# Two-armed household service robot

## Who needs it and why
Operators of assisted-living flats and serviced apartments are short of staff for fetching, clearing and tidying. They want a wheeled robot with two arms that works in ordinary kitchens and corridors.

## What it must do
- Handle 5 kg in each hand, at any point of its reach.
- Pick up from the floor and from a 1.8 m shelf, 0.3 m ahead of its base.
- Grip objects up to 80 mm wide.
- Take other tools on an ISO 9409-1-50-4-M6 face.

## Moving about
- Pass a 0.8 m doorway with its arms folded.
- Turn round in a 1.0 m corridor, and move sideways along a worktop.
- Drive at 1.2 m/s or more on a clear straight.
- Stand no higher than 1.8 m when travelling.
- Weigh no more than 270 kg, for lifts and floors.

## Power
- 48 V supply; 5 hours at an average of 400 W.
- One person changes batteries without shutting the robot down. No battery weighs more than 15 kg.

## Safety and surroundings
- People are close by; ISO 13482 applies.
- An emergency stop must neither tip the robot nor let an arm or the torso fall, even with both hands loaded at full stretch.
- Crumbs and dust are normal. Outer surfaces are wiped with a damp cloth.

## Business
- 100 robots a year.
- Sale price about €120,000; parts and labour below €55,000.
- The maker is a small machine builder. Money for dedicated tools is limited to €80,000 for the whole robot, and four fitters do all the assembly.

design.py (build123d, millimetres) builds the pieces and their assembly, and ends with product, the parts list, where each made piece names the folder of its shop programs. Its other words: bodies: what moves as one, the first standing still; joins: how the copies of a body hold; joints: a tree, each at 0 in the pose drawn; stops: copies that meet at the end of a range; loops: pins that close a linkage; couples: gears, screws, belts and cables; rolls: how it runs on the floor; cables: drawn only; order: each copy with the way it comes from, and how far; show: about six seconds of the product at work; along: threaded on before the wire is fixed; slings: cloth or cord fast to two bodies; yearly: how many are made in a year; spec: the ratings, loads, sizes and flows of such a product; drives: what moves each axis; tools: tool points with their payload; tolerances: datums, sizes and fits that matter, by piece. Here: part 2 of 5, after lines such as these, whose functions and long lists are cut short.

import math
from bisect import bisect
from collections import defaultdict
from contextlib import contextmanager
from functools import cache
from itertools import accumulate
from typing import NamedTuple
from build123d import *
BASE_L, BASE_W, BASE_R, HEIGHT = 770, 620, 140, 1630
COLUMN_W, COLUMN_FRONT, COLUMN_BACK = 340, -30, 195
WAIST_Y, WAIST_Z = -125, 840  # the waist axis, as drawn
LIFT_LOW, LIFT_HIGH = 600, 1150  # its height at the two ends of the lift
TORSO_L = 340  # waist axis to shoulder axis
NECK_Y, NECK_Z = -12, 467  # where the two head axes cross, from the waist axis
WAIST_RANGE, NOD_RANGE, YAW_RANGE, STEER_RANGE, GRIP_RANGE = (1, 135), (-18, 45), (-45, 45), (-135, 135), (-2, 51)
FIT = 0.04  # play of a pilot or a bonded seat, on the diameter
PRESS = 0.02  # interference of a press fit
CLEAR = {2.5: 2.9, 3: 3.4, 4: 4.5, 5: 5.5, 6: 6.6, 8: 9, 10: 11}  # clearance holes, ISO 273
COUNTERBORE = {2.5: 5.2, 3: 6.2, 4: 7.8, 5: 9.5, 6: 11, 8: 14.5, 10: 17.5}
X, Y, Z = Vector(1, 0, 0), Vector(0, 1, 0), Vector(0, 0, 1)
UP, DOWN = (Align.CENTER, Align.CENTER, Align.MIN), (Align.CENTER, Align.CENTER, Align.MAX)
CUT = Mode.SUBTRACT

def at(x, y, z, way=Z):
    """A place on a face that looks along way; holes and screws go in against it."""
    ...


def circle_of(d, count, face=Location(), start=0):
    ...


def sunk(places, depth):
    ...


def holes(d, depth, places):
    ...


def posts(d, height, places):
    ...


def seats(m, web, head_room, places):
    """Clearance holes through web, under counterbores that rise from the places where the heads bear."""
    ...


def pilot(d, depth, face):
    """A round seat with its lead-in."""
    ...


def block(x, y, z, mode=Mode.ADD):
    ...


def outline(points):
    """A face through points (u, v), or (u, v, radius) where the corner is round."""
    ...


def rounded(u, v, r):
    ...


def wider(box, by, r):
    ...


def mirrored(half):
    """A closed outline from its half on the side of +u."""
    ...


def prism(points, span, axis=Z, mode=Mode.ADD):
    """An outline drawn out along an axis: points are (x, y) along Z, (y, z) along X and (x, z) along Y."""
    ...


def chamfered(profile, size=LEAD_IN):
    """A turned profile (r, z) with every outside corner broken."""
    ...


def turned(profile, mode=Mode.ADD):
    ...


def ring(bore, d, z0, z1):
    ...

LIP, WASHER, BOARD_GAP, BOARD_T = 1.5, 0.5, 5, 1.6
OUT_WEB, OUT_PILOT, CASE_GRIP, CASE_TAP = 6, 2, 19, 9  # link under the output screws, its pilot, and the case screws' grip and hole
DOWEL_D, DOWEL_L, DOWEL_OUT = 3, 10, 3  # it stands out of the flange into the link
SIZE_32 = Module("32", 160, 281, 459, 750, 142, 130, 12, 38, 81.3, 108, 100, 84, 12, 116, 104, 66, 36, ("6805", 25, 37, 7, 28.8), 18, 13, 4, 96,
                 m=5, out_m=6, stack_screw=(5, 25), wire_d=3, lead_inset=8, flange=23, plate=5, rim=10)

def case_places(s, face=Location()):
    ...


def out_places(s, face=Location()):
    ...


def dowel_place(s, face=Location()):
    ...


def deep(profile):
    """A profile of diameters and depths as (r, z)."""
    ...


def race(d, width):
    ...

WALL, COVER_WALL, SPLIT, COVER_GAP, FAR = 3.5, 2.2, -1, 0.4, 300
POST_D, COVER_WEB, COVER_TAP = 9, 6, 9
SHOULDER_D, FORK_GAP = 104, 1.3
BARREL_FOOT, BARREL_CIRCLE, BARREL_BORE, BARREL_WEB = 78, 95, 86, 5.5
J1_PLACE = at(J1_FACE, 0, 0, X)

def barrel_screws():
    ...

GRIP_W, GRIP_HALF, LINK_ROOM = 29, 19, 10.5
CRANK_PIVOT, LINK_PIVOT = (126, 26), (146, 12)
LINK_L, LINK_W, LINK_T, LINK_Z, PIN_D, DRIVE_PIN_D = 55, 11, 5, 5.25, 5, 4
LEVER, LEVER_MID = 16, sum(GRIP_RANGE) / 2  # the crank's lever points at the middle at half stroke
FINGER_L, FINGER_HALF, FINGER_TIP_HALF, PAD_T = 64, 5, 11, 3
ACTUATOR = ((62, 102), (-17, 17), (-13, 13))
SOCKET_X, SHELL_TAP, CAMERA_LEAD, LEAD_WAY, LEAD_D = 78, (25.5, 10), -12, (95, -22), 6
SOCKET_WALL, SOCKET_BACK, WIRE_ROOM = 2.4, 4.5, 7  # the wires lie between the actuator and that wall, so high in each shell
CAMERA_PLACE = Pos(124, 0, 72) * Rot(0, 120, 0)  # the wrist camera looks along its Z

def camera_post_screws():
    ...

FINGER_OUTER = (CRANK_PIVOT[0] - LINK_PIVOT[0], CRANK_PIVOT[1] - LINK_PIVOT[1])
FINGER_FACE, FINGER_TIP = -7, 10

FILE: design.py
def make_finger():
    """Its origin is the pin of the inner link."""
    x, y = FINGER_OUTER
    with BuildPart() as part:
        prism([(-3, FINGER_FACE, 5), (FINGER_L, FINGER_FACE), (FINGER_L, -1, 3), (12, 8, 20), (x, y + 8, 6), (x - 9, y - 1, 5)], (-FINGER_TIP_HALF, FINGER_TIP_HALF))
        for side in (1, -1):
            block((-FAR, FINGER_TIP), (-FAR, FAR), (side * FINGER_HALF, side * FAR), CUT)
        holes(PIN_D + 0.05, 2 * FINGER_HALF, [at(0, 0, FINGER_HALF), at(x, y, FINGER_HALF)])
    return part.part


def make_finger_pad():
    with BuildPart() as part:
        with BuildSketch():
            RectangleRounded(FINGER_L - FINGER_TIP - 4, 2 * FINGER_TIP_HALF - 1, 2)
        extrude(amount=PAD_T)
    return part.part


CROSSHEAD_BACK, DRIVE_PIN_Y = 13, CRANK_PIVOT[1] - LEVER
ROD_D, ROD_L, COLLAR_D, COLLAR_L = 8, 27, 12, 6


def rod_shift(angle):
    return LEVER * math.tan(math.radians(angle - LEVER_MID))


GRIP_STROKE = rod_shift(GRIP_RANGE[1])  # to each side of the middle


def make_crosshead():
    """Its origin lies between its two pins"""
    with BuildPart() as part:
        prism(rounded((-CROSSHEAD_BACK, 5), (-15, 15), 3), (-FINGER_HALF, FINGER_HALF))
        holes(DRIVE_PIN_D - PRESS, 2 * FINGER_HALF, [at(0, side * DRIVE_PIN_Y, FINGER_HALF) for side in (1, -1)])
        holes(5, 12, [at(-CROSSHEAD_BACK, 0, 0, -X)])
    return part.part


def make_gripper_actuator():
    with BuildPart() as part:
        prism(rounded(*ACTUATOR[:2], 4), ACTUATOR[2])
        holes(ROD_D + 0.06, 10, [at(ACTUATOR[0][1], 0, 0, X)])
        holes(COLLAR_D + 0.06, 2 * GRIP_STROKE + COLLAR_L, [at(CRANK_PIVOT[0] + GRIP_STROKE - CROSSHEAD_BACK - ROD_L, 0, 0, X)])
    return part.part


def make_gripper_rod():
    with BuildPart() as part:
        posts(ROD_D, ROD_L, [at(-CROSSHEAD_BACK, 0, 0, -X)])
        posts(COLLAR_D, COLLAR_L, [at(-CROSSHEAD_BACK - ROD_L, 0, 0, -X)])
        posts(5, 8, [at(-CROSSHEAD_BACK, 0, 0, X)])
    return part.part


def make_tool_socket(blank=False):
    """Its square neck is clamped between the shells; the outer face of the gripper is z = 0."""
    with BuildPart() as part:
        prism(rounded((-13, 13), (-9, 9), 2), (0, 2))
        block((-4, 4), (-4, 4), (-SOCKET_WALL - 0.1, 0))
        block((-6.8, 6.8), (-6.8, 6.8), (-SOCKET_BACK, -SOCKET_WALL - 0.1))
        if not blank:
            with BuildSketch(Plane.XY.offset(2)):
                RegularPolygon(7.5, 6)
            extrude(amount=3)
            posts(10, 12, [at(0, 0, 5)])
    return part.part


def camera_screws():
    return [at(0, y, -15, -Z) for y in (-10, 10)]


def make_camera_post():
    with BuildPart() as case:
        prism(rounded((-24, 24), (-24, 24), 8), (-15, 14))
        fillet(case.edges().group_by(Axis.Z)[0], 3)
    with BuildPart() as part:
        prism(rounded((78, 126), (-18, 18), 5), (GRIP_HALF, GRIP_HALF + 5))
        prism([(98, GRIP_HALF + 4), (120, GRIP_HALF + 4), (112, 36, 10), (118, 56), (104, 60), (101, 36, 10)], (-11, 11), Y)
        add(CAMERA_PLACE * case.part)
        add(CAMERA_PLACE * make_wrist_camera(0.3, 10), mode=CUT)
        holes(5, 5, [CAMERA_PLACE * at(CAMERA_LEAD, 0, -15, -Z)])
        holes(CLEAR[3], 5, [CAMERA_PLACE * place for place in camera_screws()] + camera_post_screws())
    return part.part


def make_wrist_camera(play=0, more=0):
    with BuildPart() as part:
        prism(rounded((-21 - play, 21 + play), (-21 - play, 21 + play), 6), (-11, 12 + more))
        if not play:
            holes(3, 5, sunk(camera_screws(), 4))
            holes(9, 0.8, [at(0, y, 12) for y in (-9, 9)])
    return part.part


# ---------------------------------------------------------------- torso
# Built about the waist axis (X), upright, with the chest toward -Y.
TORSO_HALF, TORSO_TOP, TORSO_WALL, CHEST_SEAM = 85, 434, 2.2, 262
SIDE_IN, SIDE_OUT, INSERT_T = 68, 80, 2  # faces of the side plates
TORSO_SIDE = [(-TORSO_HALF, -TORSO_HALF, 72), (TORSO_HALF, -TORSO_HALF, 84), (TORSO_HALF, TORSO_TOP, 45), (-TORSO_HALF, TORSO_TOP, 52)]
INSERT_FLOOR, INSERT_HALF, INSERT_LOW, INSERT_TOP = 82.5, 63, 100, 413
NECK_HALF, NECK_LOW, NECK_BACK, NECK_FLOOR = 68, 338, 45, 378
SHELL_SCREWS = [(y * side, z) for y, z in ((50, 120), (50, 246), (50, 278), (42, 390)) for side in (1, -1)]
SIDE_LEAD, LEAD_THREAD, TOOL_LEAD_D = (12, 246), 12, 6  # where the tool lead is plugged into each side
# Under each shoulder, where one hand presses while the other carries the arm: the buttons that free this arm's brakes and the waist's
SIDE_BUTTONS, BUTTON_THREAD, BUTTON_L = {"arm": (12, 212), "waist": (12, 180)}, 16, 22
BRIDGES, BRIDGE_T, BRIDGE_HALF = (84, 285), 12, 48  # undersides
# The web runs up behind both shoulders and takes the arms' sideways moment, which keeps the joints of the bridges shut
WEB_Y, WEB_Z = (50, 60), (128, 383)
WEB_SCREWS, WEB_WINDOWS = (143, 218, 293, 368), ((146, 220), (256, 355))
WAIST_FACE, CHEEK_T = 94, 16
WAIST_PLACE = at(WAIST_FACE, 0, 0, X)
IDLER_BEARING = ("6810", 50, 65, 7, 55)
TRIM = mirrored([(0, 261), (52, 261, 9), (71, 206), (68, 206), (45, 249, 8), (0, 249)])


def side_place(y, z, side, x=SIDE_OUT):
    return at(side * x, y, z, X * side)


def frame_screws(side):
    """Through a side plate into the bridges and the web."""
    spots = [(y, z + BRIDGE_T / 2) for z in BRIDGES for y in (-34, 34)] + [(sum(WEB_Y) / 2, z) for z in WEB_SCREWS]
    return [side_place(y, z, side, SIDE_IN + 6) for y, z in spots]


def shoulder_place(side):
    return Pos(0, 0, TORSO_L) * Rot(0, 0, 90 - 90 * side)


def waist_case_screws():
    return case_places(SIZE_32, WAIST_PLACE * Pos(0, 0, SIDE_OUT - 5.5 - WAIST_FACE))


def make_torso_side(side):
    """side 1 carries the waist module, side -1 the support bearing"""
    inner = at(side * SIDE_IN, 0, 0, -X * side)
    with BuildPart() as part:
        prism(mirrored([(79, -79, 78), (79, 30, 200), (70, 110, 200), (70, 404, 38)]), (side * SIDE_IN, side * SIDE_OUT), X)
        prism(rounded((-36, 36), (116, 262), 16), (-FAR, FAR), X, CUT)
        pilot(SHOULDER_D + 0.05, SIDE_OUT - BARREL_FOOT, side_place(0, TORSO_L, side))
        holes(80, 20, [side_place(0, TORSO_L, side)])
        seats(4, BARREL_WEB, 6, sunk([shoulder_place(side) * J1_PLACE * place for place in barrel_screws()], -BARREL_WEB))
        seats(5, 6, 6, frame_screws(side))
        holes(3, 12, [side_place(y, z, side) for y, z in SHELL_SCREWS])
        if side > 0:
            pilot(SIZE_32.d, OUT_PILOT, inner)
            holes(SIZE_32.race_d + 6, 12, [inner])
            seats(5, 6, 6, waist_case_screws())
        else:
            pilot(IDLER_BEARING[2] - PRESS, IDLER_BEARING[3], side_place(0, 0, side))
            holes(IDLER_BEARING[2] - 4, 12, [inner])
    return part.part


def make_torso_bridge():
    with BuildPart() as part:
        block((-SIDE_IN, SIDE_IN), (-BRIDGE_HALF, BRIDGE_HALF), (0, BRIDGE_T))
        for side in (1, -1):
            prism(rounded(sorted((side * 30, side * 54)), (-22, 22), 8), (0, BRIDGE_T), Z, CUT)
            holes(5, 14, [side_place(y, BRIDGE_T / 2, side, SIDE_IN) for y in (-34, 34)])
        holes(CLEAR[3], BRIDGE_T, [Pos(0, NECK_Y, BRIDGE_T + SERVO_L) * place * Pos(0, 0, BRIDGE_T) for place in servo_base_screws()])
        holes(3, BRIDGE_T, [at(x, y, BRIDGE_T) for x, y in LINER_POSTS])
    return part.part


JUNCTION_BOARD, JUNCTION_HOLES, SPACER_L = (90, 60), [(x, y) for x in (-40, 40) for y in (-25, 25)], 7
JUNCTION_PLUGS = {"trunk data": (0, -18), "left arm": (36, 5), "right arm": (-36, 5), "waist": (-28, -6),
                  "left tool": (30, 21), "left buttons": (18.6, 21), "neck": (7.2, 21), "head": (-5.7, 21), "right buttons": (-18.6, 21), "right tool": (-30, 21)}
JUNCTION_PLACE = at(0, WEB_Y[0] - SPACER_L, sum(WEB_WINDOWS[0]) / 2, -Y)


def make_torso_web():
    with BuildPart() as part:
        block((-SIDE_IN, SIDE_IN), WEB_Y, WEB_Z)
        for window in WEB_WINDOWS:
            prism(rounded((-30, 30), window, 10), WEB_Y, Y, CUT)
        for side in (1, -1):
            holes(5, 14, sunk(frame_screws(side)[-len(WEB_SCREWS):], 6))
        holes(3, 20, [JUNCTION_PLACE * Pos(x, y, 0) for x, y in JUNCTION_HOLES])
    return part.part


def make_board(size, spots):
    with BuildPart() as part:
        block((-size[0] / 2, size[0] / 2), (-size[1] / 2, size[1] / 2), (0, BOARD_T))
        holes(3.2, BOARD_T, [at(x, y, BOARD_T) for x, y in spots])
    return part.part


@cache
def torso_body(wall=0, half=TORSO_HALF, edge=11):
    with BuildPart() as part:
        prism([(y - math.copysign(wall, y), z - math.copysign(wall, z), r - wall) for y, z, r in TORSO_SIDE], (-half, half), X)
        fillet([*part.edges().group_by(Axis.X)[0], *part.edges().group_by(Axis.X)[-1]], edge)
    return part.part


def insert_outline(play):
    half = INSERT_HALF + play
    return mirrored([(half, INSERT_LOW - play, 8), (half, INSERT_TOP + play, 34)])


@cache
def torso_skin():
    with BuildPart() as room:
        add(torso_body(TORSO_WALL, TORSO_HALF - TORSO_WALL, 9))
        for side in (1, -1):
            prism(insert_outline(3), (side * SIDE_OUT, side * FAR), X, CUT)
    with BuildPart() as part:
        add(torso_body())
        add(room.part, mode=CUT)
        for side in (1, -1):
            prism(insert_outline(0.3), (side * INSERT_FLOOR, side * FAR), X, CUT)
            holes(SHOULDER_D + 1, 10, [side_place(0, TORSO_L, side, 88), side_place(0, 0, side, 88)])
            holes(CLEAR[3], 10, [side_place(y, z, side, 88) for y, z in SHELL_SCREWS])
        prism(rounded((-26, 26), (SIDE_BUTTONS["waist"][1] - 14, SIDE_LEAD[1] + 11), 8), (-FAR, FAR), X, CUT)  # behind the sockets and buttons
        prism(rounded((-NECK_HALF, NECK_HALF), (NECK_LOW, 500), 14), (-FAR, NECK_BACK), Y, CUT)
        extrude(at(0, -TORSO_HALF + 1, 0, -Y) * offset(outline(TRIM), 0.3), amount=2, dir=-Y, mode=CUT)
    return part.part


def make_torso_shell(front, upper):
    way = -1 if front else 1
    with BuildPart() as part:
        add(torso_skin())
        block((-FAR, FAR), (way * 0.2, way * FAR), (CHEST_SEAM + 0.2, 500) if upper else (-FAR, CHEST_SEAM - 0.2), Mode.INTERSECT)
    return part.part


def make_chest_trim():
    with BuildPart() as part:
        prism(TRIM, (0, 1))
    return part.part


def make_side_insert(upper):
    """Flat, with the torso's Y along X and its Z along Y."""
    with BuildPart() as part:
        prism(insert_outline(0), (0, INSERT_T))
        block((-FAR, FAR), (CHEST_SEAM + 0.5, 500) if upper else (0, CHEST_SEAM - 0.5), (0, INSERT_T), Mode.INTERSECT)
        holes(SHOULDER_D + 1, INSERT_T, [at(0, TORSO_L, INSERT_T)])
        holes(CLEAR[3], INSERT_T, [at(y, z, INSERT_T) for y, z in SHELL_SCREWS])
        holes(LEAD_THREAD + 0.3, INSERT_T, [at(*SIDE_LEAD, INSERT_T)])
        holes(BUTTON_THREAD + 0.3, INSERT_T, [at(*spot, INSERT_T) for spot in SIDE_BUTTONS.values()])
    return part.part


def make_side_socket():
    """With its plug, and with the lead drawn right through both. The face that bears on the panel is z = 0."""
    with BuildPart() as part:
        with BuildSketch():
            RegularPolygon(7.5, 6, major_radius=False)
        extrude(amount=4)
        turned([(0, -7), (LEAD_THREAD / 2, -7), (LEAD_THREAD / 2, 4), (7, 4), (7, 15, 3), (0, 15)])
        holes(TOOL_LEAD_D, 22, [at(0, 0, 15)])
    return part.part


LINER_POSTS, LINER_T = ((-40, -38), (40, -38), (0, 34)), 2.3
COWL_FRONT, COWL_R, COWL_TOP, CHIN_R = -83, 170, 399, 96


def liner_screws():
    return [at(x, y, BRIDGES[1] + BRIDGE_T + COVER_WEB) for x, y in LINER_POSTS]


def neck_room(wall):
    """The air in the neck's recess, or with wall the liner round it. The cowl rises in front as high as the nodding chin lets it."""
    half, low, back, floor = NECK_HALF - 0.3 - LINER_T + wall, NECK_LOW + 0.3 + LINER_T - wall, NECK_BACK - 0.3 - LINER_T + wall, NECK_FLOOR - wall
    with BuildPart() as chin:
        posts(2 * (CHIN_R + wall), FAR, [at(-FAR / 2, NECK_Y, NECK_Z, X)])
        block((-FAR, FAR), (NECK_Y, FAR), (floor, 500))
        block((-FAR, FAR), (-FAR, FAR), (0, floor), CUT)
    with BuildPart() as cowl:
        posts(2 * (COWL_R - wall), COWL_TOP - wall, [at(0, COWL_FRONT + COWL_R, 0)])
        add(chin.part, mode=CUT)
    with BuildPart() as room:
        prism(rounded((-half, half), (low, 500), 11.4 + wall), (-FAR, back), Y)
        add(cowl.part, mode=CUT)
    return room.part


def make_neck_liner():
    with BuildPart() as part:
        add(neck_room(LINER_T))
        add(torso_body(), mode=Mode.INTERSECT)
        posts(10, NECK_FLOOR - BRIDGES[1] - BRIDGE_T + 2, sunk(liner_screws(), COVER_WEB))
        add(neck_room(0), mode=CUT)
        seats(3, COVER_WEB, 90, liner_screws())
        holes(42, 10, [at(0, NECK_Y, NECK_FLOOR + 1)])
    return part.part


# ---------------------------------------------------------------- neck and head
# The head is built level, about the point where its two axes cross.
SERVO_W, SERVO_L, SERVO_DISC, SERVO_CIRCLE = 40, 43, 32, 26
YAW_Z = BRIDGES[1] + BRIDGE_T + SERVO_L
BLADE_HALF, NECK_W, NECK_FOOT = 5, 36, 6
PITCH_SERVO = at(BLADE_HALF, 0, 0, -X) * Rot(0, 0, -90)
HEAD_HALF, HEAD_Y, HEAD_Z, HEAD_R, HEAD_WALL, BEZEL_T = 64, (-88, 30), (-32, 108), 20, 2.5, 12
FACE_RIM, FACE_T, TAPE_T, BEZEL_GROOVE = 4, 2, 0.5, 1.2
CAMERA_SLOT, LIGHT = ((-50, 50), (78, 98)), ((-46, -1), (-16, 54))  # in x and z
BEZEL_SCREWS = [(x, z) for x in (-53, 53) for z in (-18, 64)]


def servo_base_screws():
    return [at(x, y, -SERVO_L, -Z) for x in (-15, 15) for y in (-15, 15)]


def servo_side_screws():
    return [at(x, SERVO_W / 2, z, Y) for x in (-9, 9) for z in (-12, -30)]


def servo_out_screws():
    return circle_of(SERVO_CIRCLE, 4, start=45)


def make_head_servo():
    with BuildPart() as part:
        prism(rounded((-SERVO_W / 2, SERVO_W / 2), (-SERVO_W / 2, SERVO_W / 2), 4), (-SERVO_L, -3))
        holes(SERVO_DISC + 0.1, 8, [Location()])
        holes(3, 7, servo_base_screws() + servo_side_screws())
    return part.part


def make_head_servo_output():
    with BuildPart() as part:
        Cylinder(SERVO_DISC / 2, 7.95, align=DOWN)
        holes(3, 7, servo_out_screws())
    return part.part


def neck_screws(foot):
    if foot:
        return [Pos(0, 0, YAW_Z - NECK_Z + NECK_FOOT) * place for place in servo_out_screws()]
    return sunk([PITCH_SERVO * place for place in servo_out_screws()], -2 * BLADE_HALF)


def make_neck():
    low = YAW_Z - NECK_Z
    with BuildPart() as part:
        prism([(-NECK_W / 2, low), (NECK_W / 2, low), (NECK_W / 2, NECK_W / 2, 17), (-NECK_W / 2, NECK_W / 2, 17)], (-BLADE_HALF, BLADE_HALF), X)
        block((-14, 14), (-NECK_W / 2, NECK_W / 2), (low, low + NECK_FOOT))
        holes(CLEAR[3], NECK_FOOT, neck_screws(True))
        holes(CLEAR[3], 2 * BLADE_HALF, neck_screws(False))
    return part.part


def head_outline(inset):
    return rounded((-HEAD_HALF + inset, HEAD_HALF - inset), (HEAD_Z[0] + inset, HEAD_Z[1] - inset), HEAD_R - inset)


def head_screws():
    return sunk([PITCH_SERVO * place for place in servo_side_screws()], -COVER_WEB)


def make_head_shell():
    front = HEAD_Y[0] + BEZEL_T
    with BuildPart() as room:
        prism(head_outline(HEAD_WALL), (front, HEAD_Y[1] - HEAD_WALL), Y)
        fillet(room.edges().group_by(Axis.Y)[-1], 8)
        block((BLADE_HALF + 5, BLADE_HALF + SERVO_L), (SERVO_W / 2, FAR), (-17, 17), CUT)
        for x, z in BEZEL_SCREWS:
            prism(rounded(sorted((x - math.copysign(5, x), x * 2)), (z - 5, z + 5), 3), (front, front + 16), Y, CUT)
    with BuildPart() as part:
        prism(head_outline(0), (front, HEAD_Y[1]), Y)
        fillet(part.edges().group_by(Axis.Y)[-1], 10)
        chamfer(part.edges().group_by(Axis.Y)[0], BEZEL_GROOVE)
        add(room.part, mode=CUT)
        block((-16, BLADE_HALF + 1), (-FAR, FAR), (-FAR, -14), CUT)  # the neck and the cable pass here
        seats(3, COVER_WEB, 10, head_screws())
        seats(3, BEZEL_WEB, 120, bezel_screws())
    return part.part


DEPTH_CAMERA_L, CAMERA_SUNK, BEZEL_WEB = 25, 3.5, 3
CAMERA_BACK = HEAD_Y[0] + CAMERA_SUNK + DEPTH_CAMERA_L


def depth_camera_screws():
    return [at(x, CAMERA_BACK + 3, sum(CAMERA_SLOT[1]) / 2, Y) for x in (-22.5, 22.5)]


def bezel_screws():
    """From the back of the head"""
    return [at(x, HEAD_Y[0] + BEZEL_T + BEZEL_WEB, z, Y) for x, z in BEZEL_SCREWS]


def make_head_bezel():
    with BuildPart() as part:
        prism(head_outline(0), (HEAD_Y[0], HEAD_Y[0] + BEZEL_T), Y)
        fillet(part.edges().group_by(Axis.Y)[0], 3)
        chamfer(part.edges().group_by(Axis.Y)[-1], BEZEL_GROOVE)
        prism(head_outline(FACE_RIM - 0.3), (HEAD_Y[0], HEAD_Y[0] + FACE_T + TAPE_T), Y, CUT)
        prism(rounded((12, 44), (-18, 64), 6), (-FAR, FAR), Y, CUT)
        prism(wider(CAMERA_SLOT, 3, 9), (HEAD_Y[0] + BEZEL_T, CAMERA_BACK + 3), Y)
        prism(wider(CAMERA_SLOT, 0.3, 9), (-FAR, CAMERA_BACK), Y, CUT)
        prism(wider(LIGHT, 0.3, 6), (-FAR, HEAD_Y[0] + 8), Y, CUT)
        holes(8, 40, [at(sum(LIGHT[0]) / 2, HEAD_Y[0], 20, -Y), at(40, HEAD_Y[0], sum(CAMERA_SLOT[1]) / 2, -Y)])  # for the leads
        holes(CLEAR[3], 3, depth_camera_screws())
        holes(2.3, 8, sunk(bezel_screws(), BEZEL_WEB))
    return part.part


def make_face_window():
    """Flat, with the head's Z along Y."""
    with BuildPart() as part:
        prism(head_outline(FACE_RIM), (0, FACE_T))
        prism(wider(CAMERA_SLOT, 0.4, 9), (0, FACE_T), Z, CUT)
        prism(wider(LIGHT, 0.4, 6), (0, FACE_T), Z, CUT)
    return part.part


def make_window_tape():
    """It lets the window and the bezel swell by different amounts"""
    with BuildPart() as part:
        prism(head_outline(FACE_RIM), (-TAPE_T, 0))
        prism(head_outline(FACE_RIM + 4), (-TAPE_T, 0), Z, CUT)
    return part.part


def make_depth_camera():
    with BuildPart() as part:
        prism(wider(CAMERA_SLOT, 0, 9), (CAMERA_BACK - DEPTH_CAMERA_L, CAMERA_BACK), Y)
        holes(8, 0.6, [at(x, CAMERA_BACK - DEPTH_CAMERA_L, sum(CAMERA_SLOT[1]) / 2, -Y) for x in (-36, -12, 14, 36)])
        holes(3, 6, sunk(depth_camera_screws(), 3))
    return part.part


def make_light_panel():
    with BuildPart() as part:
        prism(wider(LIGHT, 0, 6), (HEAD_Y[0] + 0.5, HEAD_Y[0] + 8), Y)
    return part.part


# ---------------------------------------------------------------- carriage and waist
CARRIAGE_Y, CARRIAGE_HALF, CARRIAGE_H = (-24, -2), 140, 100  # y in the robot
CHEEK_IN, CHEEK_H, CHEEK_BACK = WAIST_FACE - OUT_PILOT, 75, CARRIAGE_Y[0] - WAIST_Y
CHEEK_OUT, CHEEK_MID, CHEEK_WEB = CHEEK_IN + CHEEK_T, CHEEK_IN + CHEEK_T / 2, 13
CAP_HALF, CAP_X, CAP_POSTS = 88, (87, 141), ((-38, 38), (38, -38))
BADGE, FIELD_DEPTH = ((-47, 47), (-50, 50)), 3  # the plate in each cap's sunken field
CAP_FIELD = ((-55, 55), (-62, 62))
RAIL_X, RAIL_W, RAIL_H, RAIL_PITCH, RAIL_FOOT = 62, 23, 22, 60, 38  # profile rail, size 25
BLOCK_W, BLOCK_L, BLOCK_HOLES, BLOCK_Z = 48, 84, 35, 56
SCREW_Y, SCREW_D, SCREW_LEAD, NUT_D, NUT_CIRCLE, NUT_BLOCK_H = 42, 20, 10, 36, 47, 20
CARRIAGE_BACK, TRUNK_WAY, TRUNK_NOTCH = CARRIAGE_Y[1] - WAIST_Y, 34, 18  # the trunk's plugs pass its way
FRAME_PIN_D, FRAME_PIN_IN = 8, 10  # dowels of the column and the carriage, and how far they go into each piece
BELLOWS_Y, BELLOWS_FRAME, BELLOWS_SCREWS = sum(CARRIAGE_Y) / 2, 2, (-110, 0, 110)
BELLOWS_HALF = 146  # its edges run behind the lips of the column's sides


def cheek_screws(side):
    return [at(side * CHEEK_MID, CHEEK_BACK + CHEEK_WEB, z, Y) for z in (-60, -28, 28, 60)]


def cheek_pins():
    """The left cheek's: the torso hangs on them while its screws go in."""
    return [at(CHEEK_MID, CHEEK_BACK, z, Y) for z in (-44, 44)]


def waist_screws():
    return sunk(out_places(SIZE_32, WAIST_PLACE), WAIST_FACE - CHEEK_OUT)


def cap_screws():
    return [at(CHEEK_OUT + CAP_WALL, y, z, X) for y, z in CAP_POSTS]

def make_waist_cheek():
    """The left one; the right one is the same piece, turned over about Y."""
    with BuildPart() as part:
        prism([(-CHEEK_H, -CHEEK_H, 50), (CHEEK_BACK, -CHEEK_H), (CHEEK_BACK, CHEEK_H), (-CHEEK_H, CHEEK_H, 50)], (CHEEK_IN, CHEEK_OUT), X)
        prism(rounded((45, FAR), (-TRUNK_NOTCH, TRUNK_NOTCH), 9), (CHEEK_IN, CHEEK_OUT), X, CUT)  # cable way
        pilot(SIZE_32.flange_d + 0.05, OUT_PILOT, at(CHEEK_IN, 0, 0, -X))
        holes(40, CHEEK_T, [at(CHEEK_OUT, 0, 0, X)])
        holes(CLEAR[6], CHEEK_T, waist_screws())
        holes(DOWEL_D + 0.05, CHEEK_T, sunk(dowel_place(SIZE_32, WAIST_PLACE), WAIST_FACE - CHEEK_OUT))
        holes(3, CHEEK_T, sunk(cap_screws(), CAP_WALL))
        holes(8, 24, sunk(cheek_screws(1), CHEEK_WEB))
        holes(FRAME_PIN_D - PRESS, FRAME_PIN_IN + 2, cheek_pins())
    return part.part


IDLER_FLANGE = WAIST_FACE - SIDE_OUT - 2


def waist_idler_profile():
    # The bearing's seat is k5, and drawn at its nominal size
    _, bore, _, width, hub = IDLER_BEARING
    shoulder = WAIST_FACE - SIDE_OUT
    return chamfered(deep([(36, 0), (SIZE_32.flange_d - FIT, 0), (SIZE_32.flange_d - FIT, IDLER_FLANGE), (hub - 1, IDLER_FLANGE), (hub - 1, shoulder),
                           (bore, shoulder), (bore, shoulder + width + 1), (36, shoulder + width + 1)]))


def make_waist_idler():
    with BuildPart() as part:
        turned(waist_idler_profile())
        holes(6, IDLER_FLANGE, out_places(SIZE_32))
    return part.part


CAP_WALL, CAP_DRAFT, BOSS_DRAFT = 2.5, 2.5, 0.6
CAP_NOTCH = [(CAP_X[0] - 1, -CHEEK_H - 2), (CHEEK_OUT + 0.5, -CHEEK_H - 0.5, 0.8), (CHEEK_OUT + 0.5, CHEEK_H + 0.5, 0.8), (CAP_X[0] - 1, CHEEK_H + 2)]


def cap_body(wall):
    half = CAP_HALF - wall
    rim = outline([(-half, -half, 48 - wall), (half, -half, 34 - wall), (half, half, 34 - wall), (-half, half, 48 - wall)])
    with BuildPart() as part:
        extrude(at(CAP_X[0], 0, 0, X) * rim, amount=CAP_X[1] - CAP_X[0] - wall, taper=CAP_DRAFT)
        fillet(part.faces().sort_by(Axis.X)[-1].edges(), 20 - wall)
        extrude(at(CAP_X[1] - wall, 0, 0, X) * outline(wider(CAP_FIELD, 0.4 * wall, 20)), amount=FIELD_DEPTH, dir=-X, taper=45, mode=CUT)
    return part.part


def make_waist_cap():
    def cone(d, length):
        return d / 2, d / 2 + length * math.tan(math.radians(BOSS_DRAFT)), length

    with BuildPart() as part:
        add(cap_body(0))
        add(cap_body(CAP_WALL), mode=CUT)
        with Locations(*sunk(cap_screws(), CAP_WALL)):
            Cone(*cone(9.2, CAP_X[1] - FIELD_DEPTH - CHEEK_OUT - 2), align=UP)
        fillet([edge for edge in part.edges().filter_by(GeomType.CIRCLE) if edge.radius < 6 and edge.center().X > CAP_X[1] - FIELD_DEPTH - CAP_WALL - 0.1], 0.7)
        prism(CAP_NOTCH, (50, FAR), Y, CUT)
        holes(CLEAR[3], CAP_WALL, cap_screws())
        with Locations(*cap_screws()):
            Cone(*cone(COUNTERBORE[3], 40), align=UP, mode=CUT)
    return part.part


def make_waist_badge():
    with BuildPart() as part:
        prism(wider(BADGE, 0, 12), (0, 1.5))
        holes(4, 1.5, [at(y, z, 1.5) for y, z in CAP_POSTS])  # for the key of the cap's screws
    return part.part


def block_screws():
    return [at(x + u, CARRIAGE_BACK - 13, z + v, -Y) for x in (-RAIL_X, RAIL_X) for z in (-BLOCK_Z, BLOCK_Z)
            for u in (-BLOCK_HOLES / 2, BLOCK_HOLES / 2) for v in (-BLOCK_HOLES / 2, BLOCK_HOLES / 2)]


def nut_block_screws():
    return [at(x, CARRIAGE_BACK - 12, z, -Y) for x in (-20, 20) for z in (-10, 10)]


CHAIN_W, CHAIN_T, CHAIN_OFF, CHAIN_X, CHAIN_END, CHAIN_FOOT = 44, 18, 40, -112, 30, 6  # energy chain; its middle stands off the face that holds each end
MOVING_END = at(CHAIN_X, CARRIAGE_BACK, -60, Y)


def chain_end_screws():
    return [at(x, (CHAIN_END + 14) / 2, CHAIN_FOOT) for x in (-12, 12)]


def make_chain_end():
    """End bracket of the energy chain, with a window for the cables. The chain hangs from its +Y side."""
    with BuildPart() as part:
        block((-CHAIN_W / 2, CHAIN_W / 2), (-CHAIN_END / 2, CHAIN_END / 2 + 14), (0, CHAIN_FOOT))
        block((-CHAIN_W / 2, CHAIN_W / 2), (-CHAIN_END / 2, CHAIN_END / 2), (0, CHAIN_OFF + CHAIN_T / 2))
        block((4 - CHAIN_W / 2, CHAIN_W / 2 - 4), (-FAR, FAR), (CHAIN_FOOT + 2, CHAIN_OFF - CHAIN_T / 2 - 3), CUT)
        block((3 - CHAIN_W / 2, CHAIN_W / 2 - 3), (-FAR, FAR), (CHAIN_OFF - 6, CHAIN_OFF + 6), CUT)
        holes(CLEAR[4], CHAIN_FOOT, chain_end_screws())
    return part.part


# A safety switch on the carriage's face sees a steel plate on the torso's back, until the torso leans by about 10 degrees
WAIST_SWITCH, WAIST_TARGET, TARGET_T = at(0, CHEEK_BACK, 30, -Y) * Rot(0, 0, 180), at(15, TORSO_HALF, 30, Y), 4


def waist_switch_screws():
    return [WAIST_SWITCH * Pos(u, 0, 10) for u in (0, SWITCH_PITCH)]


def make_waist_target():
    with BuildPart() as part:
        prism(rounded((-9, 9), (-15, 15), 2), (0, TARGET_T))
    return part.part


def make_carriage():
    with BuildPart() as part:
        prism(rounded((-CARRIAGE_HALF, CARRIAGE_HALF), (-CARRIAGE_H, CARRIAGE_H), 4), (CHEEK_BACK, CARRIAGE_BACK), Y)
        seats(6, 13, 10, block_screws())
        seats(8, 12, 11, nut_block_screws())
        seats(8, CHEEK_WEB, 10, cheek_screws(1) + cheek_screws(-1))
        holes(FRAME_PIN_D + 0.05, 30, sunk(cheek_pins(), CHEEK_BACK - CARRIAGE_BACK))
        holes(TRUNK_WAY, 30, [at(-CHEEK_MID, CARRIAGE_BACK, 0, Y)])
        holes(4, 10, sunk([MOVING_END * place for place in chain_end_screws()], CHAIN_FOOT))
        holes(4, 12, sunk(waist_switch_screws(), 10))
        holes(4, 10, [at(x, BELLOWS_Y - WAIST_Y, side * CARRIAGE_H, Z * side) for x in BELLOWS_SCREWS for side in (1, -1)])
    return part.part


def nut_screws():
    centre = at(0, SCREW_Y - WAIST_Y, -NUT_BLOCK_H - 10, -Z)
    return [place for a in (-45, 45) for place in circle_of(NUT_CIRCLE, 2, centre, a)]


def make_nut_block():
    with BuildPart() as part:
        back = SCREW_Y - WAIST_Y + 28
        prism([(-32, CARRIAGE_BACK), (32, CARRIAGE_BACK), (32, back, 12), (-32, back, 12)], (-NUT_BLOCK_H, NUT_BLOCK_H))
        pilot(NUT_D + 0.05, 2 * NUT_BLOCK_H, at(0, SCREW_Y - WAIST_Y, -NUT_BLOCK_H, -Z))
        holes(6, 16, sunk(nut_screws(), 10))
        holes(8, 18, sunk(nut_block_screws(), 12))
    return part.part


def make_ball_nut():
    """DIN 69051, form B."""
    with BuildPart() as part:
        y = SCREW_Y - WAIST_Y
        posts(58, 10, [at(0, y, -NUT_BLOCK_H - 10)])
        block((-FAR, FAR), (y - 22, y + 22), (-FAR, FAR), Mode.INTERSECT)
        posts(NUT_D, 38, [at(0, y, -NUT_BLOCK_H)])
        holes(SCREW_D + 0.1, 60, [at(0, y, NUT_BLOCK_H)])
        holes(CLEAR[6], 10, nut_screws())
    return part.part


def rail_section(play):
    """About the middle of its foot, with the top toward -Y."""
    half = RAIL_W / 2 + play
    return mirrored([(half, 0), (half, -6), (half - 3, -9), (half - 3, -13), (half, -16), (half, -RAIL_H - play)])


RAIL_Z = (LIFT_LOW - BLOCK_Z - BLOCK_L / 2, LIFT_HIGH + BLOCK_Z + BLOCK_L / 2)


def rail_screws():
    return [at(0, -13, sum(RAIL_Z) / 2 + k * RAIL_PITCH, -Y) for k in range(-6, 7)]


def make_rail():
    with BuildPart() as part:
        prism(rail_section(0), RAIL_Z)
        seats(6, 13, 10, rail_screws())
    return part.part


def make_rail_block():
    top = CARRIAGE_Y[1] - RAIL_FOOT
    with BuildPart() as part:
        block((-BLOCK_W / 2, BLOCK_W / 2), (top, -5.5), (-BLOCK_L / 2, BLOCK_L / 2))
        prism(rail_section(0.03), (-FAR, FAR), Z, CUT)
        holes(6, 9, rail_block_holes())
    return part.part


def rail_block_holes():
    return [at(u, CARRIAGE_Y[1] - RAIL_FOOT, v, -Y) for u in (-BLOCK_HOLES / 2, BLOCK_HOLES / 2) for v in (-BLOCK_HOLES / 2, BLOCK_HOLES / 2)]


BUFFER_D, BUFFER_L = 22, 32


def buffer_places():
    return [at(0, 0, z, -Y) for z in (RAIL_Z[0] - BUFFER_D / 2, RAIL_Z[1] + BUFFER_D / 2)]


def make_lift_buffer():
    with BuildPart() as part:
        Cylinder(BUFFER_D / 2, BUFFER_L, align=UP)
        seats(6, 13, BUFFER_L, [at(0, 0, 13)])
    return part.part


# ---------------------------------------------------------------- column
FRAME_TOP, FOOT_T, HEAD_PLATE = 274, 20, (1308, 1320)
FOOT_TOP = FRAME_TOP + FOOT_T
PLATE_HALF, PLATE_Y = 163, (-26.5, 188)
UPRIGHT_T, UPRIGHT_D, UPRIGHT_WINDOWS = 25, 150, range(400, 1200, 215)
UPRIGHT_SCREWS, UPRIGHT_PINS, SIDE_SCREWS = (20, 62, 104), (41, 130), (40, 125)  # behind the rail's foot, and y in the robot
UPRIGHT_X, RAIL_LEDGE = (-RAIL_W / 2, UPRIGHT_T - RAIL_W / 2), 3  # each rail lies against a ledge on the +X side of its seat
PANEL_HALF, PANEL_T, PANEL_SCREWS = 140, 4, (340, 600, 880, 1080, 1280)
HOOP_BAR, HOOP_T, HOOP_SCREW_X, WINDOW_LOW = 28, 35, 152, 1365
HOOP_Y = (COLUMN_FRONT + HOOP_T / 2, COLUMN_BACK - HOOP_T / 2)
MOTOR_Y, MOTOR_PILOT, MOTOR_CIRCLE = 127, 50, 70
SUPPORT_PILOT, SUPPORT_CIRCLE, JOURNAL_D, PULLEY_SEAT = 40, 50, 15, 12
PULLEY_Z, BELT_W, BELT_PITCH, MOTOR_TEETH, SCREW_TEETH = 1323, 15, 5, 20, 30
MOTOR_SLIDE, END_FLOAT = 3, 0.5  # the motor slides each way to tension the belt; the screw floats in its upper bearing
BRAKE_D, BRAKE_L, BRAKE_CIRCLE, BRAKE_FLANGE = 84, 42, 72, 6  # under the foot, on the ball screw itself
CABLE_HOLE, FRAME_WAY, HEAD_WAY, PANEL_WAY = (104, 120), 44, 12, 44


def foot_screws():
    return [at(x, y, FOOT_TOP) for x in (-135, 135) for y in (14, 62, 104, 172)]


def upright_screws(z, way):
    return [at(x, RAIL_FOOT + y, z, way) for x in (-RAIL_X, RAIL_X) for y in UPRIGHT_SCREWS]


def upright_pins(z, way):
    return [at(x, RAIL_FOOT + y, z, way) for x in (-RAIL_X, RAIL_X) for y in UPRIGHT_PINS]


def brake_screws():
    return circle_of(BRAKE_CIRCLE, 3, at(0, SCREW_Y, FRAME_TOP - BRAKE_FLANGE, -Z), 30)


def side_screws(side):
    return [at(side * (PLATE_HALF + 3), y, z, X * side) for y in SIDE_SCREWS for z in (FRAME_TOP + FOOT_T / 2, sum(HEAD_PLATE) / 2)]


def support_screws(z, way):
    return circle_of(SUPPORT_CIRCLE, 4, at(0, SCREW_Y, z, way), 45)


def motor_screws():
    return circle_of(MOTOR_CIRCLE, 4, at(0, MOTOR_Y, HEAD_PLATE[1]), 45)


def apron_screws():
    return [at(x, PLATE_Y[0] - 3, FRAME_TOP + FOOT_T / 2, -Y) for x in (-60, 60)]


def hoop_screws():
    return [at(x, y, HEAD_PLATE[0], -Z) for x in (-HOOP_SCREW_X, HOOP_SCREW_X) for y in HOOP_Y]


def top_cap_screws():
    return [at(x, (COLUMN_FRONT + COLUMN_BACK) / 2, HEAD_PLATE[1] + COVER_WEB) for x in (-125, 125)]


def make_column_foot():
    with BuildPart() as part:
        prism(rounded((-PLATE_HALF, PLATE_HALF), PLATE_Y, 6), (FRAME_TOP, FOOT_TOP))
        holes(CLEAR[10], FOOT_T, foot_screws())
        seats(10, 10, 11, upright_screws(FRAME_TOP + 10.5, -Z))
        holes(FRAME_PIN_D + 0.05, FOOT_T, upright_pins(FOOT_TOP, Z))
        holes(4, 12, sunk(brake_screws(), BRAKE_FLANGE))
        pilot(SUPPORT_PILOT + 0.05, FOOT_T, at(0, SCREW_Y, FOOT_TOP))
        holes(5, 14, support_screws(FOOT_TOP, Z))
        holes(FRAME_WAY, FOOT_T, [at(*CABLE_HOLE, FOOT_TOP)])
        holes(4, 10, [at(x, BELLOWS_Y, FOOT_TOP) for x in BELLOWS_SCREWS])
        holes(4, 12, sunk([*side_screws(1)[::2], *side_screws(-1)[::2], *apron_screws()], 3))
    return part.part


def make_column_head():
    low, top = HEAD_PLATE
    with BuildPart() as part:
        prism(rounded((-PLATE_HALF, PLATE_HALF), PLATE_Y, 6), HEAD_PLATE)
        holes(CLEAR[10], top - low, upright_screws(top, Z))
        holes(FRAME_PIN_D + 0.05, top - low, upright_pins(top, Z))
        pilot(SUPPORT_PILOT + 0.05, top - low, at(0, SCREW_Y, low, -Z))
        with BuildSketch(Plane.XY.offset(low)):
            with Locations((0, MOTOR_Y)):
                SlotCenterToCenter(2 * MOTOR_SLIDE, MOTOR_PILOT + 0.2, rotation=90)
            with Locations(*((place.position.X, place.position.Y) for place in motor_screws())):
                SlotCenterToCenter(2 * MOTOR_SLIDE, CLEAR[5], rotation=90)
        extrude(amount=top - low, mode=CUT)
        holes(5, top - low, support_screws(top, Z))
        holes(CLEAR[6], top - low, hoop_screws())
        holes(4, top - low, [at(x, BELLOWS_Y, top) for x in BELLOWS_SCREWS])
        holes(3, top - low, sunk(top_cap_screws(), COVER_WEB))
        holes(HEAD_WAY, top - low, [at(*CABLE_HOLE, top)])
        holes(4, 12, sunk([*side_screws(1)[1::2], *side_screws(-1)[1::2]], 3))
    return part.part


SWITCH_HALF, SWITCH_LEAD, SWITCH_PITCH = 9, 3, 10  # a rail block passes the middle of each switch 3 before its buffer
SWITCH_Z = (RAIL_Z[0] + SWITCH_LEAD, RAIL_Z[1] - SWITCH_LEAD)
# All through the lower half of the lift, and nowhere else, a rail block lies over one of these two safety switches.
BLOCK_END = BLOCK_Z + BLOCK_L / 2
HEIGHT_SWITCH_Z = (LIFT_LOW + BLOCK_END - SWITCH_LEAD, (LIFT_LOW + LIFT_HIGH) // 2 - BLOCK_END)


def switch_places(heights):
    return [at(UPRIGHT_X[1], 20, z, X) for z in heights]


def switch_screws():
    return [place * Pos(u, 0, 10) for place in switch_places(SWITCH_Z + HEIGHT_SWITCH_Z) for u in (0, SWITCH_PITCH)]


def upright_ends(spots):
    return [at(0, y, z, way) for y in spots for z, way in ((FOOT_TOP, -Z), (HEAD_PLATE[0], Z))]


def make_column_upright():
    """About the foot of its rail."""
    with BuildPart() as part:
        block(UPRIGHT_X, (0, UPRIGHT_D), (FOOT_TOP, HEAD_PLATE[0]))
        block((RAIL_W / 2, UPRIGHT_X[1]), (-RAIL_LEDGE, 0), (FOOT_TOP, HEAD_PLATE[0]))
        for low in UPRIGHT_WINDOWS:
            prism(rounded((45, 115), (low, low + 170), 25), (-FAR, FAR), X, CUT)
        holes(6, 16, sunk(rail_screws(), 13) + buffer_places())
        holes(10, 26, upright_ends(UPRIGHT_SCREWS))
        holes(FRAME_PIN_D - PRESS, FRAME_PIN_IN + 2, upright_ends(UPRIGHT_PINS))
        holes(4, 12, [at(0, UPRIGHT_D, z, Y) for z in PANEL_SCREWS] + sunk(switch_screws(), 10))
    return part.part


def make_limit_switch():
    with BuildPart() as part:
        block((-22, 16), (-SWITCH_HALF, SWITCH_HALF), (0, 10))
        holes(CLEAR[4], 10, [at(u, 0, 10) for u in (0, SWITCH_PITCH)])
    return part.part


SUPPORT_FLANGE = 12


def support_race(d):
    return [(r, z - 10) for r, z in race(d, SUPPORT_FLANGE + 10)]


def support_holes():
    return circle_of(SUPPORT_CIRCLE, 4, at(0, 0, SUPPORT_FLANGE), 45)


def make_screw_support():
    """Flanged bearing unit; the face that bears is z = 0."""
    with BuildPart() as part:
        prism(rounded((-25, 25), (-25, 25), 6), (0, SUPPORT_FLANGE))
        posts(SUPPORT_PILOT, 10, [at(0, 0, 0, -Z)])
        turned([(0, -10), *support_race(25.1), (0, SUPPORT_FLANGE)], CUT)
        holes(CLEAR[5], SUPPORT_FLANGE, support_holes())
    return part.part


def make_screw_support_ring():
    with BuildPart() as part:
        turned([(JOURNAL_D / 2, -10), *support_race(25), (JOURNAL_D / 2, SUPPORT_FLANGE)])
    return part.part


KEY_L, KEY_SIZES = 14, {12: (4, 2.5), 14: (5, 3)}  # DIN 6885: for each shaft the key's width and height, and its depth in the shaft
BRAKE_KEY, PULLEY_KEY = FRAME_TOP - 14, PULLEY_Z + BELT_W / 2 - 1  # the heights of their middles


def key_place(shaft_d, z):
    """The floor of a keyway, on the -X side of its shaft."""
    return at(KEY_SIZES[shaft_d][1] - shaft_d / 2, 0, z, -X)


def make_key(shaft_d):
    width = KEY_SIZES[shaft_d][0]
    with BuildPart() as part:
        with BuildSketch():
            SlotOverall(KEY_L, width, rotation=90)
        extrude(amount=width)
    return part.part


def hub_keyway(shaft_d):
    width, depth = KEY_SIZES[shaft_d]
    block((0, depth - width - shaft_d / 2 - 0.3), (-width / 2 - 0.01, width / 2 + 0.01), (-FAR, FAR), CUT)


def make_ball_screw():
    low, high, end = FOOT_TOP + SUPPORT_FLANGE, HEAD_PLATE[0] - SUPPORT_FLANGE - END_FLOAT, BRAKE_KEY - KEY_L
    with BuildPart() as part:
        turned([(0, end), (PULLEY_SEAT / 2, end), (PULLEY_SEAT / 2, FRAME_TOP - 1), (JOURNAL_D / 2, FRAME_TOP - 1), (JOURNAL_D / 2, low), (SCREW_D / 2, low), (SCREW_D / 2, high),
                (JOURNAL_D / 2, high), (JOURNAL_D / 2, PULLEY_Z - 1), (PULLEY_SEAT / 2, PULLEY_Z - 1), (PULLEY_SEAT / 2, PULLEY_Z + 26), (0, PULLEY_Z + 26)])
        block((PULLEY_SEAT / 2 - SHAFT_FLAT, FAR), (-FAR, FAR), (PULLEY_Z + BELT_W, PULLEY_Z + 26), CUT)  # flat for the set screw
        for z in (BRAKE_KEY, PULLEY_KEY + 2):
            add(key_place(PULLEY_SEAT, z) * make_key(PULLEY_SEAT), mode=CUT)
    return part.part


def make_screw_brake():
    """It holds the lift whatever becomes of belt and pulleys; its mounting face is z = 0."""
    with BuildPart() as part:
        turned([(8, 0), (BRAKE_D / 2, 0), (BRAKE_D / 2, -BRAKE_FLANGE), (31, -BRAKE_FLANGE), (31, -BRAKE_L, 3), (0, -BRAKE_L), (0, -32), (12.1, -32),
                (12.1, -25.05), (25.1, -25.05), (25.1, -0.95), (8, -0.95)])
        holes(CLEAR[4], BRAKE_FLANGE, [Pos(0, -SCREW_Y, -FRAME_TOP) * place for place in brake_screws()])
    return part.part


def make_screw_brake_disc():
    with BuildPart() as part:
        turned(ring(PULLEY_SEAT + 0.02, 50, -25, -1))
        hub_keyway(PULLEY_SEAT)
    return part.part


def pulley_r(teeth):
    return teeth * BELT_PITCH / math.tau - 0.6


PULLEY_HUB_D, SET_SCREW_L, SHAFT_FLAT = 26, 6, 1
SET_SCREW_Z = {MOTOR_TEETH: BELT_W / 2, SCREW_TEETH: BELT_W + 6}  # between two teeth of the motor's pulley, and in the hub of the other


def make_pulley(teeth, bore):
    """The motor's has no flanges, so that the belt slides onto it."""
    r = pulley_r(teeth)
    flanged = [(r + 3, -1), (r + 3, -0.3), (r, -0.3), (r, BELT_W + 0.3), (r + 3, BELT_W + 0.3), (r + 3, BELT_W + 1), (PULLEY_HUB_D / 2, BELT_W + 1), (PULLEY_HUB_D / 2, BELT_W + 11)]
    rim = flanged if teeth == SCREW_TEETH else [(r, -2), (r, BELT_W + 2)]
    with BuildPart() as part:
        turned([(bore / 2 + 0.01, rim[0][1]), *rim, (bore / 2 + 0.01, rim[-1][1])])
        hub_keyway(bore)
        holes(4, r, [at(r, 0, SET_SCREW_Z[teeth], X)])
    return part.part


def make_belt():
    def wrap(more):
        big, small, span = pulley_r(SCREW_TEETH) + more, pulley_r(MOTOR_TEETH) + more, MOTOR_Y - SCREW_Y
        lean = Vector(math.sqrt(1 - ((big - small) / span) ** 2), (big - small) / span)
        with BuildSketch() as sketch:
            Circle(big)
            with Locations((0, span)):
                Circle(small)
            Polygon(*mirrored([(big * lean.X, big * lean.Y), (small * lean.X, span + small * lean.Y)]), align=None)
        return sketch.sketch

    with BuildPart() as part:
        extrude(wrap(1.6) - wrap(0), amount=BELT_W)
    return part.part


MOTOR_SHAFT_D = 14


def make_lift_motor():
    """60 mm frame; its flange face is z = 0."""
    with BuildPart() as part:
        prism(rounded((-30, 30), (-30, 30), 3), (-8, 0))
        prism(mirrored([(12, -30), (30, -12), (30, 12), (12, 30)]), (-150, -8))
        posts(MOTOR_PILOT, 3, [Location()])
        holes(MOTOR_SHAFT_D + 0.1, 103, [at(0, 0, 3)])
        holes(CLEAR[5], 8, circle_of(MOTOR_CIRCLE, 4, start=45))
    return part.part


def make_lift_motor_shaft():
    with BuildPart() as part:
        posts(MOTOR_SHAFT_D, 129.95, [at(0, 0, -99.95)])
        block((MOTOR_SHAFT_D / 2 - SHAFT_FLAT, FAR), (-FAR, FAR), (17, 28), CUT)
        add(key_place(MOTOR_SHAFT_D, PULLEY_KEY - HEAD_PLATE[0]) * make_key(MOTOR_SHAFT_D), mode=CUT)
    return part.part


LOWER_BELLOWS, UPPER_BELLOWS = (FOOT_TOP, WAIST_Z - CARRIAGE_H), (WAIST_Z + CARRIAGE_H, HEAD_PLATE[0])


def bellows_screws(z, way):
    return [at(x, BELLOWS_Y, z + way.Z * BELLOWS_FRAME, way) for x in BELLOWS_SCREWS]


def make_bellows(low, high):
    """Pleated fabric between two flat ends, as far drawn out as the carriage stands."""
    front, back, clear = CARRIAGE_Y[0] + 0.5, CARRIAGE_Y[1] - 0.5, 9
    count = 2 * round((high - low - 2 * clear) / 24)
    folds = [((back - 1.2, front)[k % 2], low + clear + (high - low - 2 * clear) * k / count) for k in range(count + 1)]
    folds = [(back - 1.2, low + 1), *folds, (back - 1.2, high - 1)]
    with BuildPart() as part:
        prism([*folds, *[(y + 1.2, z) for y, z in folds[::-1]]], (-BELLOWS_HALF, BELLOWS_HALF), X)
        for z, way in ((low, Z), (high, -Z)):
            block((-BELLOWS_HALF, BELLOWS_HALF), (front, back), (z, z + way.Z * BELLOWS_FRAME))
            holes(CLEAR[4], BELLOWS_FRAME, bellows_screws(z, way))
    return part.part


APRON_TOP = LIFT_LOW - CARRIAGE_H - 30  # the carriage stops a finger's gap above it


def make_apron():
    """Flat, with the robot's Z along Y."""
    with BuildPart() as part:
        prism(rounded((-CARRIAGE_HALF - 1, CARRIAGE_HALF + 1), (FRAME_TOP + 1, APRON_TOP), 3), (0, 3))
        holes(CLEAR[4], 3, [at(place.position.X, place.position.Z, 3) for place in apron_screws()])
    return part.part


SIDE_HALF = COLUMN_W / 2
SIDE_SECTION = [(142, COLUMN_FRONT), (166, COLUMN_FRONT), (169, -29), (SIDE_HALF, -26), (SIDE_HALF, -2), (166, 2), (166, 163), (SIDE_HALF, 167),
                (SIDE_HALF, 191), (169, 194), (166, COLUMN_BACK), (142, COLUMN_BACK), (142, 192), (167, 192), (167, 168), (PLATE_HALF, 164), (PLATE_HALF, 1), (167, -3), (167, -27),
                (142, -27)]
SIDE_Z = (FRAME_TOP + 1, HEAD_PLATE[1] - 0.3)
FAIRING_SCREW = (75, 334)


def fairing_screws():
    return [at(side * (PLATE_HALF + 6), *FAIRING_SCREW, X * side) for side in (1, -1)]


def make_column_side(side):
    with BuildPart() as part:
        prism([(side * x, y) for x, y in SIDE_SECTION], SIDE_Z)
        holes(CLEAR[4], 3, side_screws(side))
        holes(3, 10, fairing_screws())
    return part.part


COLUMN_PLATE, COLUMN_PLATE_AT = (90, 62), (70, 441)  # low on each side, just above the fairing


def make_column_plate():
    with BuildPart() as part:
        with BuildSketch():
            RectangleRounded(*COLUMN_PLATE, 3)
        extrude(amount=2)
    return part.part


TRAY_Z, TRAY_HALF = HEIGHT - HOOP_BAR, 52
HOOP_EDGE = 5


def tray_screws():
    return [at(x, y, TRAY_Z - 4, -Z) for x in (-30, 30) for y in HOOP_Y]


def hoop_outlines():
    return ([(-SIDE_HALF, HEAD_PLATE[1]), (SIDE_HALF, HEAD_PLATE[1]), (SIDE_HALF, HEIGHT, 42), (-SIDE_HALF, HEIGHT, 42)],
            rounded((-SIDE_HALF + HOOP_BAR, SIDE_HALF - HOOP_BAR), (WINDOW_LOW, TRAY_Z), 14))


def make_hoop():
    """About its middle plane."""
    outer, window = hoop_outlines()
    with BuildPart() as part:
        prism(outer, (-HOOP_T / 2, HOOP_T / 2), Y)
        prism(window, (-FAR, FAR), Y, CUT)
        fillet([e for e in (*part.edges().group_by(Axis.Y)[0], *part.edges().group_by(Axis.Y)[-1]) if e.center().Z > HEAD_PLATE[1] + 1], HOOP_EDGE)
        holes(6, 18, [at(x, 0, HEAD_PLATE[1], -Z) for x in (-HOOP_SCREW_X, HOOP_SCREW_X)])
        holes(4, 12, [at(x, 0, TRAY_Z, -Z) for x in (-30, 30)])
    return part.part


BETWEEN_HOOPS = (COLUMN_FRONT + HOOP_T + 0.3, COLUMN_BACK - HOOP_T - 0.3)
DOME_LEAD = (152, 150)


def make_top_cap():
    with BuildPart() as part:
        prism(mirrored([(166, HEAD_PLATE[1]), (166, WINDOW_LOW - 1, 10)]), BETWEEN_HOOPS, Y)
        prism(mirrored([(163.5, HEAD_PLATE[1]), (163.5, WINDOW_LOW - 3.5, 7.5)]), (BETWEEN_HOOPS[0] + 2.5, BETWEEN_HOOPS[1] - 2.5), Y, CUT)
        posts(10, WINDOW_LOW - HEAD_PLATE[1] - 2, sunk(top_cap_screws(), COVER_WEB))
        seats(3, COVER_WEB, 50, top_cap_screws())
        holes(7, 5, [at(*DOME_LEAD, WINDOW_LOW)])  # the lidar's lead passes here
    return part.part


DOME_PLACE = at(0, (COLUMN_FRONT + COLUMN_BACK) / 2, HEIGHT - 8, -Z)


def dome_screws():
    return [at(x, y, -4, -Z) for x in (-24, 24) for y in (-18, 18)]


def make_lidar_tray():
    with BuildPart() as part:
        block((-TRAY_HALF, TRAY_HALF), (COLUMN_FRONT + HOOP_EDGE, COLUMN_BACK - HOOP_EDGE), (TRAY_Z - 4, TRAY_Z))
        block((-TRAY_HALF, TRAY_HALF), BETWEEN_HOOPS, (TRAY_Z, HEIGHT - 4))
        prism(rounded((-TRAY_HALF + 3, TRAY_HALF - 3), (BETWEEN_HOOPS[0] + 3, BETWEEN_HOOPS[1] - 3), 4), (TRAY_Z - 4, HEIGHT - 8), Z, CUT)
        holes(CLEAR[4], 4, tray_screws())
        holes(CLEAR[3], 4, [DOME_PLACE * place for place in dome_screws()])
        holes(7, 5, [at(TRAY_HALF, DOME_LEAD[1], TRAY_Z + 10, X)])
    return part.part


def make_dome_lidar():
    with BuildPart() as part:
        prism(rounded((-32.5, 32.5), (-32.5, 32.5), 8), (0, 34))
        turned([(0, 34), (23, 34), (23, 60, 21), (0, 60)])
        holes(3, 7, sunk(dome_screws(), 4))
    return part.part


DECK_TOP = 320


@cache
def foot_fairing():
    def wedge(wall):
        return [(-118 + wall, DECK_TOP + 0.6 - wall), (200 - 2 * wall, DECK_TOP + 0.6 - wall), (130 - wall, 408 - wall, 10), (-36 + wall / 2, 408 - wall, 10), (-118 + wall, 332 - wall / 2, 6)]

    with BuildPart() as part:
        prism(wedge(0), (-180, 180), X)
        fillet([e for e in (*part.edges().group_by(Axis.X)[0], *part.edges().group_by(Axis.X)[-1]) if e.center().Z > DECK_TOP + 2], 5)
        prism(wedge(3), (-177, 177), X, CUT)
        block((-SIDE_HALF - 0.5, SIDE_HALF + 0.5), (COLUMN_FRONT - 0.5, FAR), (0, 500), CUT)
        for side in (1, -1):
            prism([(-4, DECK_TOP + 0.6), (134, DECK_TOP + 0.6), (116, 352, 12), (14, 352, 12)], (side * (SIDE_HALF + 0.5), side * 178), X)
            prism([(50, DECK_TOP + 0.6), (100, DECK_TOP + 0.6), (100, 348), (50, 348)], (side * (PLATE_HALF + 3), side * 172), X)
            prism([(2, DECK_TOP), (128, DECK_TOP), (113, 348, 10), (17, 348, 10)], (side * 173, side * FAR), X, CUT)
        seats(3, 3, 10, fairing_screws())
    return part.part


def make_fairing_nose():
    with BuildPart() as part:
        add(foot_fairing())
        block((-FAR, FAR), (COLUMN_FRONT + 2, FAR), (0, 500), CUT)
    return part.part


def make_fairing_cheek(side):
    with BuildPart() as part:
        add(foot_fairing())
        block((0, side * FAR), (COLUMN_FRONT + 2, FAR), (0, 500), Mode.INTERSECT)
    return part.part


# ---------------------------------------------------------------- cabinet behind the column
PANEL_FACE = RAIL_FOOT + UPRIGHT_D + PANEL_T
PANEL_Z = (DECK_TOP + 2, HEAD_PLATE[0] - 1)
CABINET_HALF, CABINET_BACK, CABINET_Z, CABINET_SLOPE, CABINET_WALL, CABINET_DRAFT = 168, 340, (DECK_TOP + 2, 1100), 80, 3, 8
CABINET_POSTS = [(x, z) for x in (-125, 125) for z in (360, 990)]
PANEL_HOLES = ((104, 400), (CHAIN_X, 900), (105, 950))
FIXED_END = at(CHAIN_X, PANEL_FACE - PANEL_T, 835, -Y) * Rot(0, 0, 180)
POWER_BOARD, POWER_HOLES = (180, 124), [(x, y) for x in (-84, 0, 84) for y in (-56, 56)]
POWER_OUTLETS = {"left arm": 30, "right arm": 30, "waist": 25, "lift": 20, "front wheels": 25, "rear wheels": 25}  # and their fuses
POWER_PLUGS = {**{name: (-68 + 27 * k, -14) for k, name in enumerate(POWER_OUTLETS)}, "inlet": (-12, 36), "return": (12, 36), "control": (-68, -50), "trunk data": (-32, -47),
               "computer": (25, -47), "wheel data": (54, -50), "lift brakes": (70, -50), "release": (78, -34)}
STOP_BUTTON, MAIN_SWITCH, RELEASE_BUTTON, CHARGE_SOCKET = (0, 975), (-80, 975), (80, 975), (0, 380)
FAN_Z, VENTS = 860, (430, 445, 460, 475, 830, 845, 860, 875, 890)


class Unit(NamedTuple):
    """A bought box, held by two screws through its feet"""
    size: tuple
    places: tuple
    bought: str
    grams: int
    finish: str


UNITS = {
    "Contactor": Unit((44, 60, 62), ((-95, 520), (0, 520)), "DC contactor 48 V 100 A, coil 24 V 6 W, with mirror contact", 430, "black plastic"),
    "Precharge unit": Unit((44, 28, 40), ((-100, 578),), "precharge unit 60 V, resistor 10 ohm 50 W and relay with coil 24 V 1 W", 110, "aluminium"),
    "Fuse block": Unit((50, 28, 30), ((10, 578),), "covered fuse block 58 V with two fuses, 15 A and 30 A", 70, "black plastic"),
    "Safety relay": Unit((68, 100, 112), ((90, 540),), "programmable safety relay 24 V 8 W, PL e, with monitors for eight encoders, and instant and delayed outputs 6 A", 480, "#e0b400 plastic"),
    "Converter 24 V": Unit((50, 110, 100), ((-95, 660),), "DC-DC converter 48 V to 24 V 10 A", 620, "aluminium"),
    "Converter 12 V": Unit((50, 110, 100), ((0, 660),), "DC-DC converter 48 V to 12 V 15 A", 620, "aluminium"),
    "Lift drive": Unit((40, 110, 90), ((95, 680),), "servo drive 48 V 30 A with two brake outputs, two encoder inputs, braking chopper and STO", 450, "dark grey paint"),
    "Computer": Unit((150, 120, 70), ((5, 810),), "embedded computer 275 TOPS, 12 V 60 W, with nine terminated CAN FD ports, three coaxial GMSL2 camera ports and heat sink", 1900, "dark grey paint"),
    "Braking resistor": Unit((140, 36, 22), ((0, 915),), "braking resistor 5 ohm 200 W", 320, "aluminium"),
}


def panel_place(x, z, off=0):
    return at(x, PANEL_FACE + off, z, Y)


POWER_PLACE, UNIT_FOOT = panel_place(-20, 420, SPACER_L), 2


def unit_screws(unit):
    return [at(side * (unit.size[0] / 2 + 7), 0, UNIT_FOOT) for side in (1, -1)]
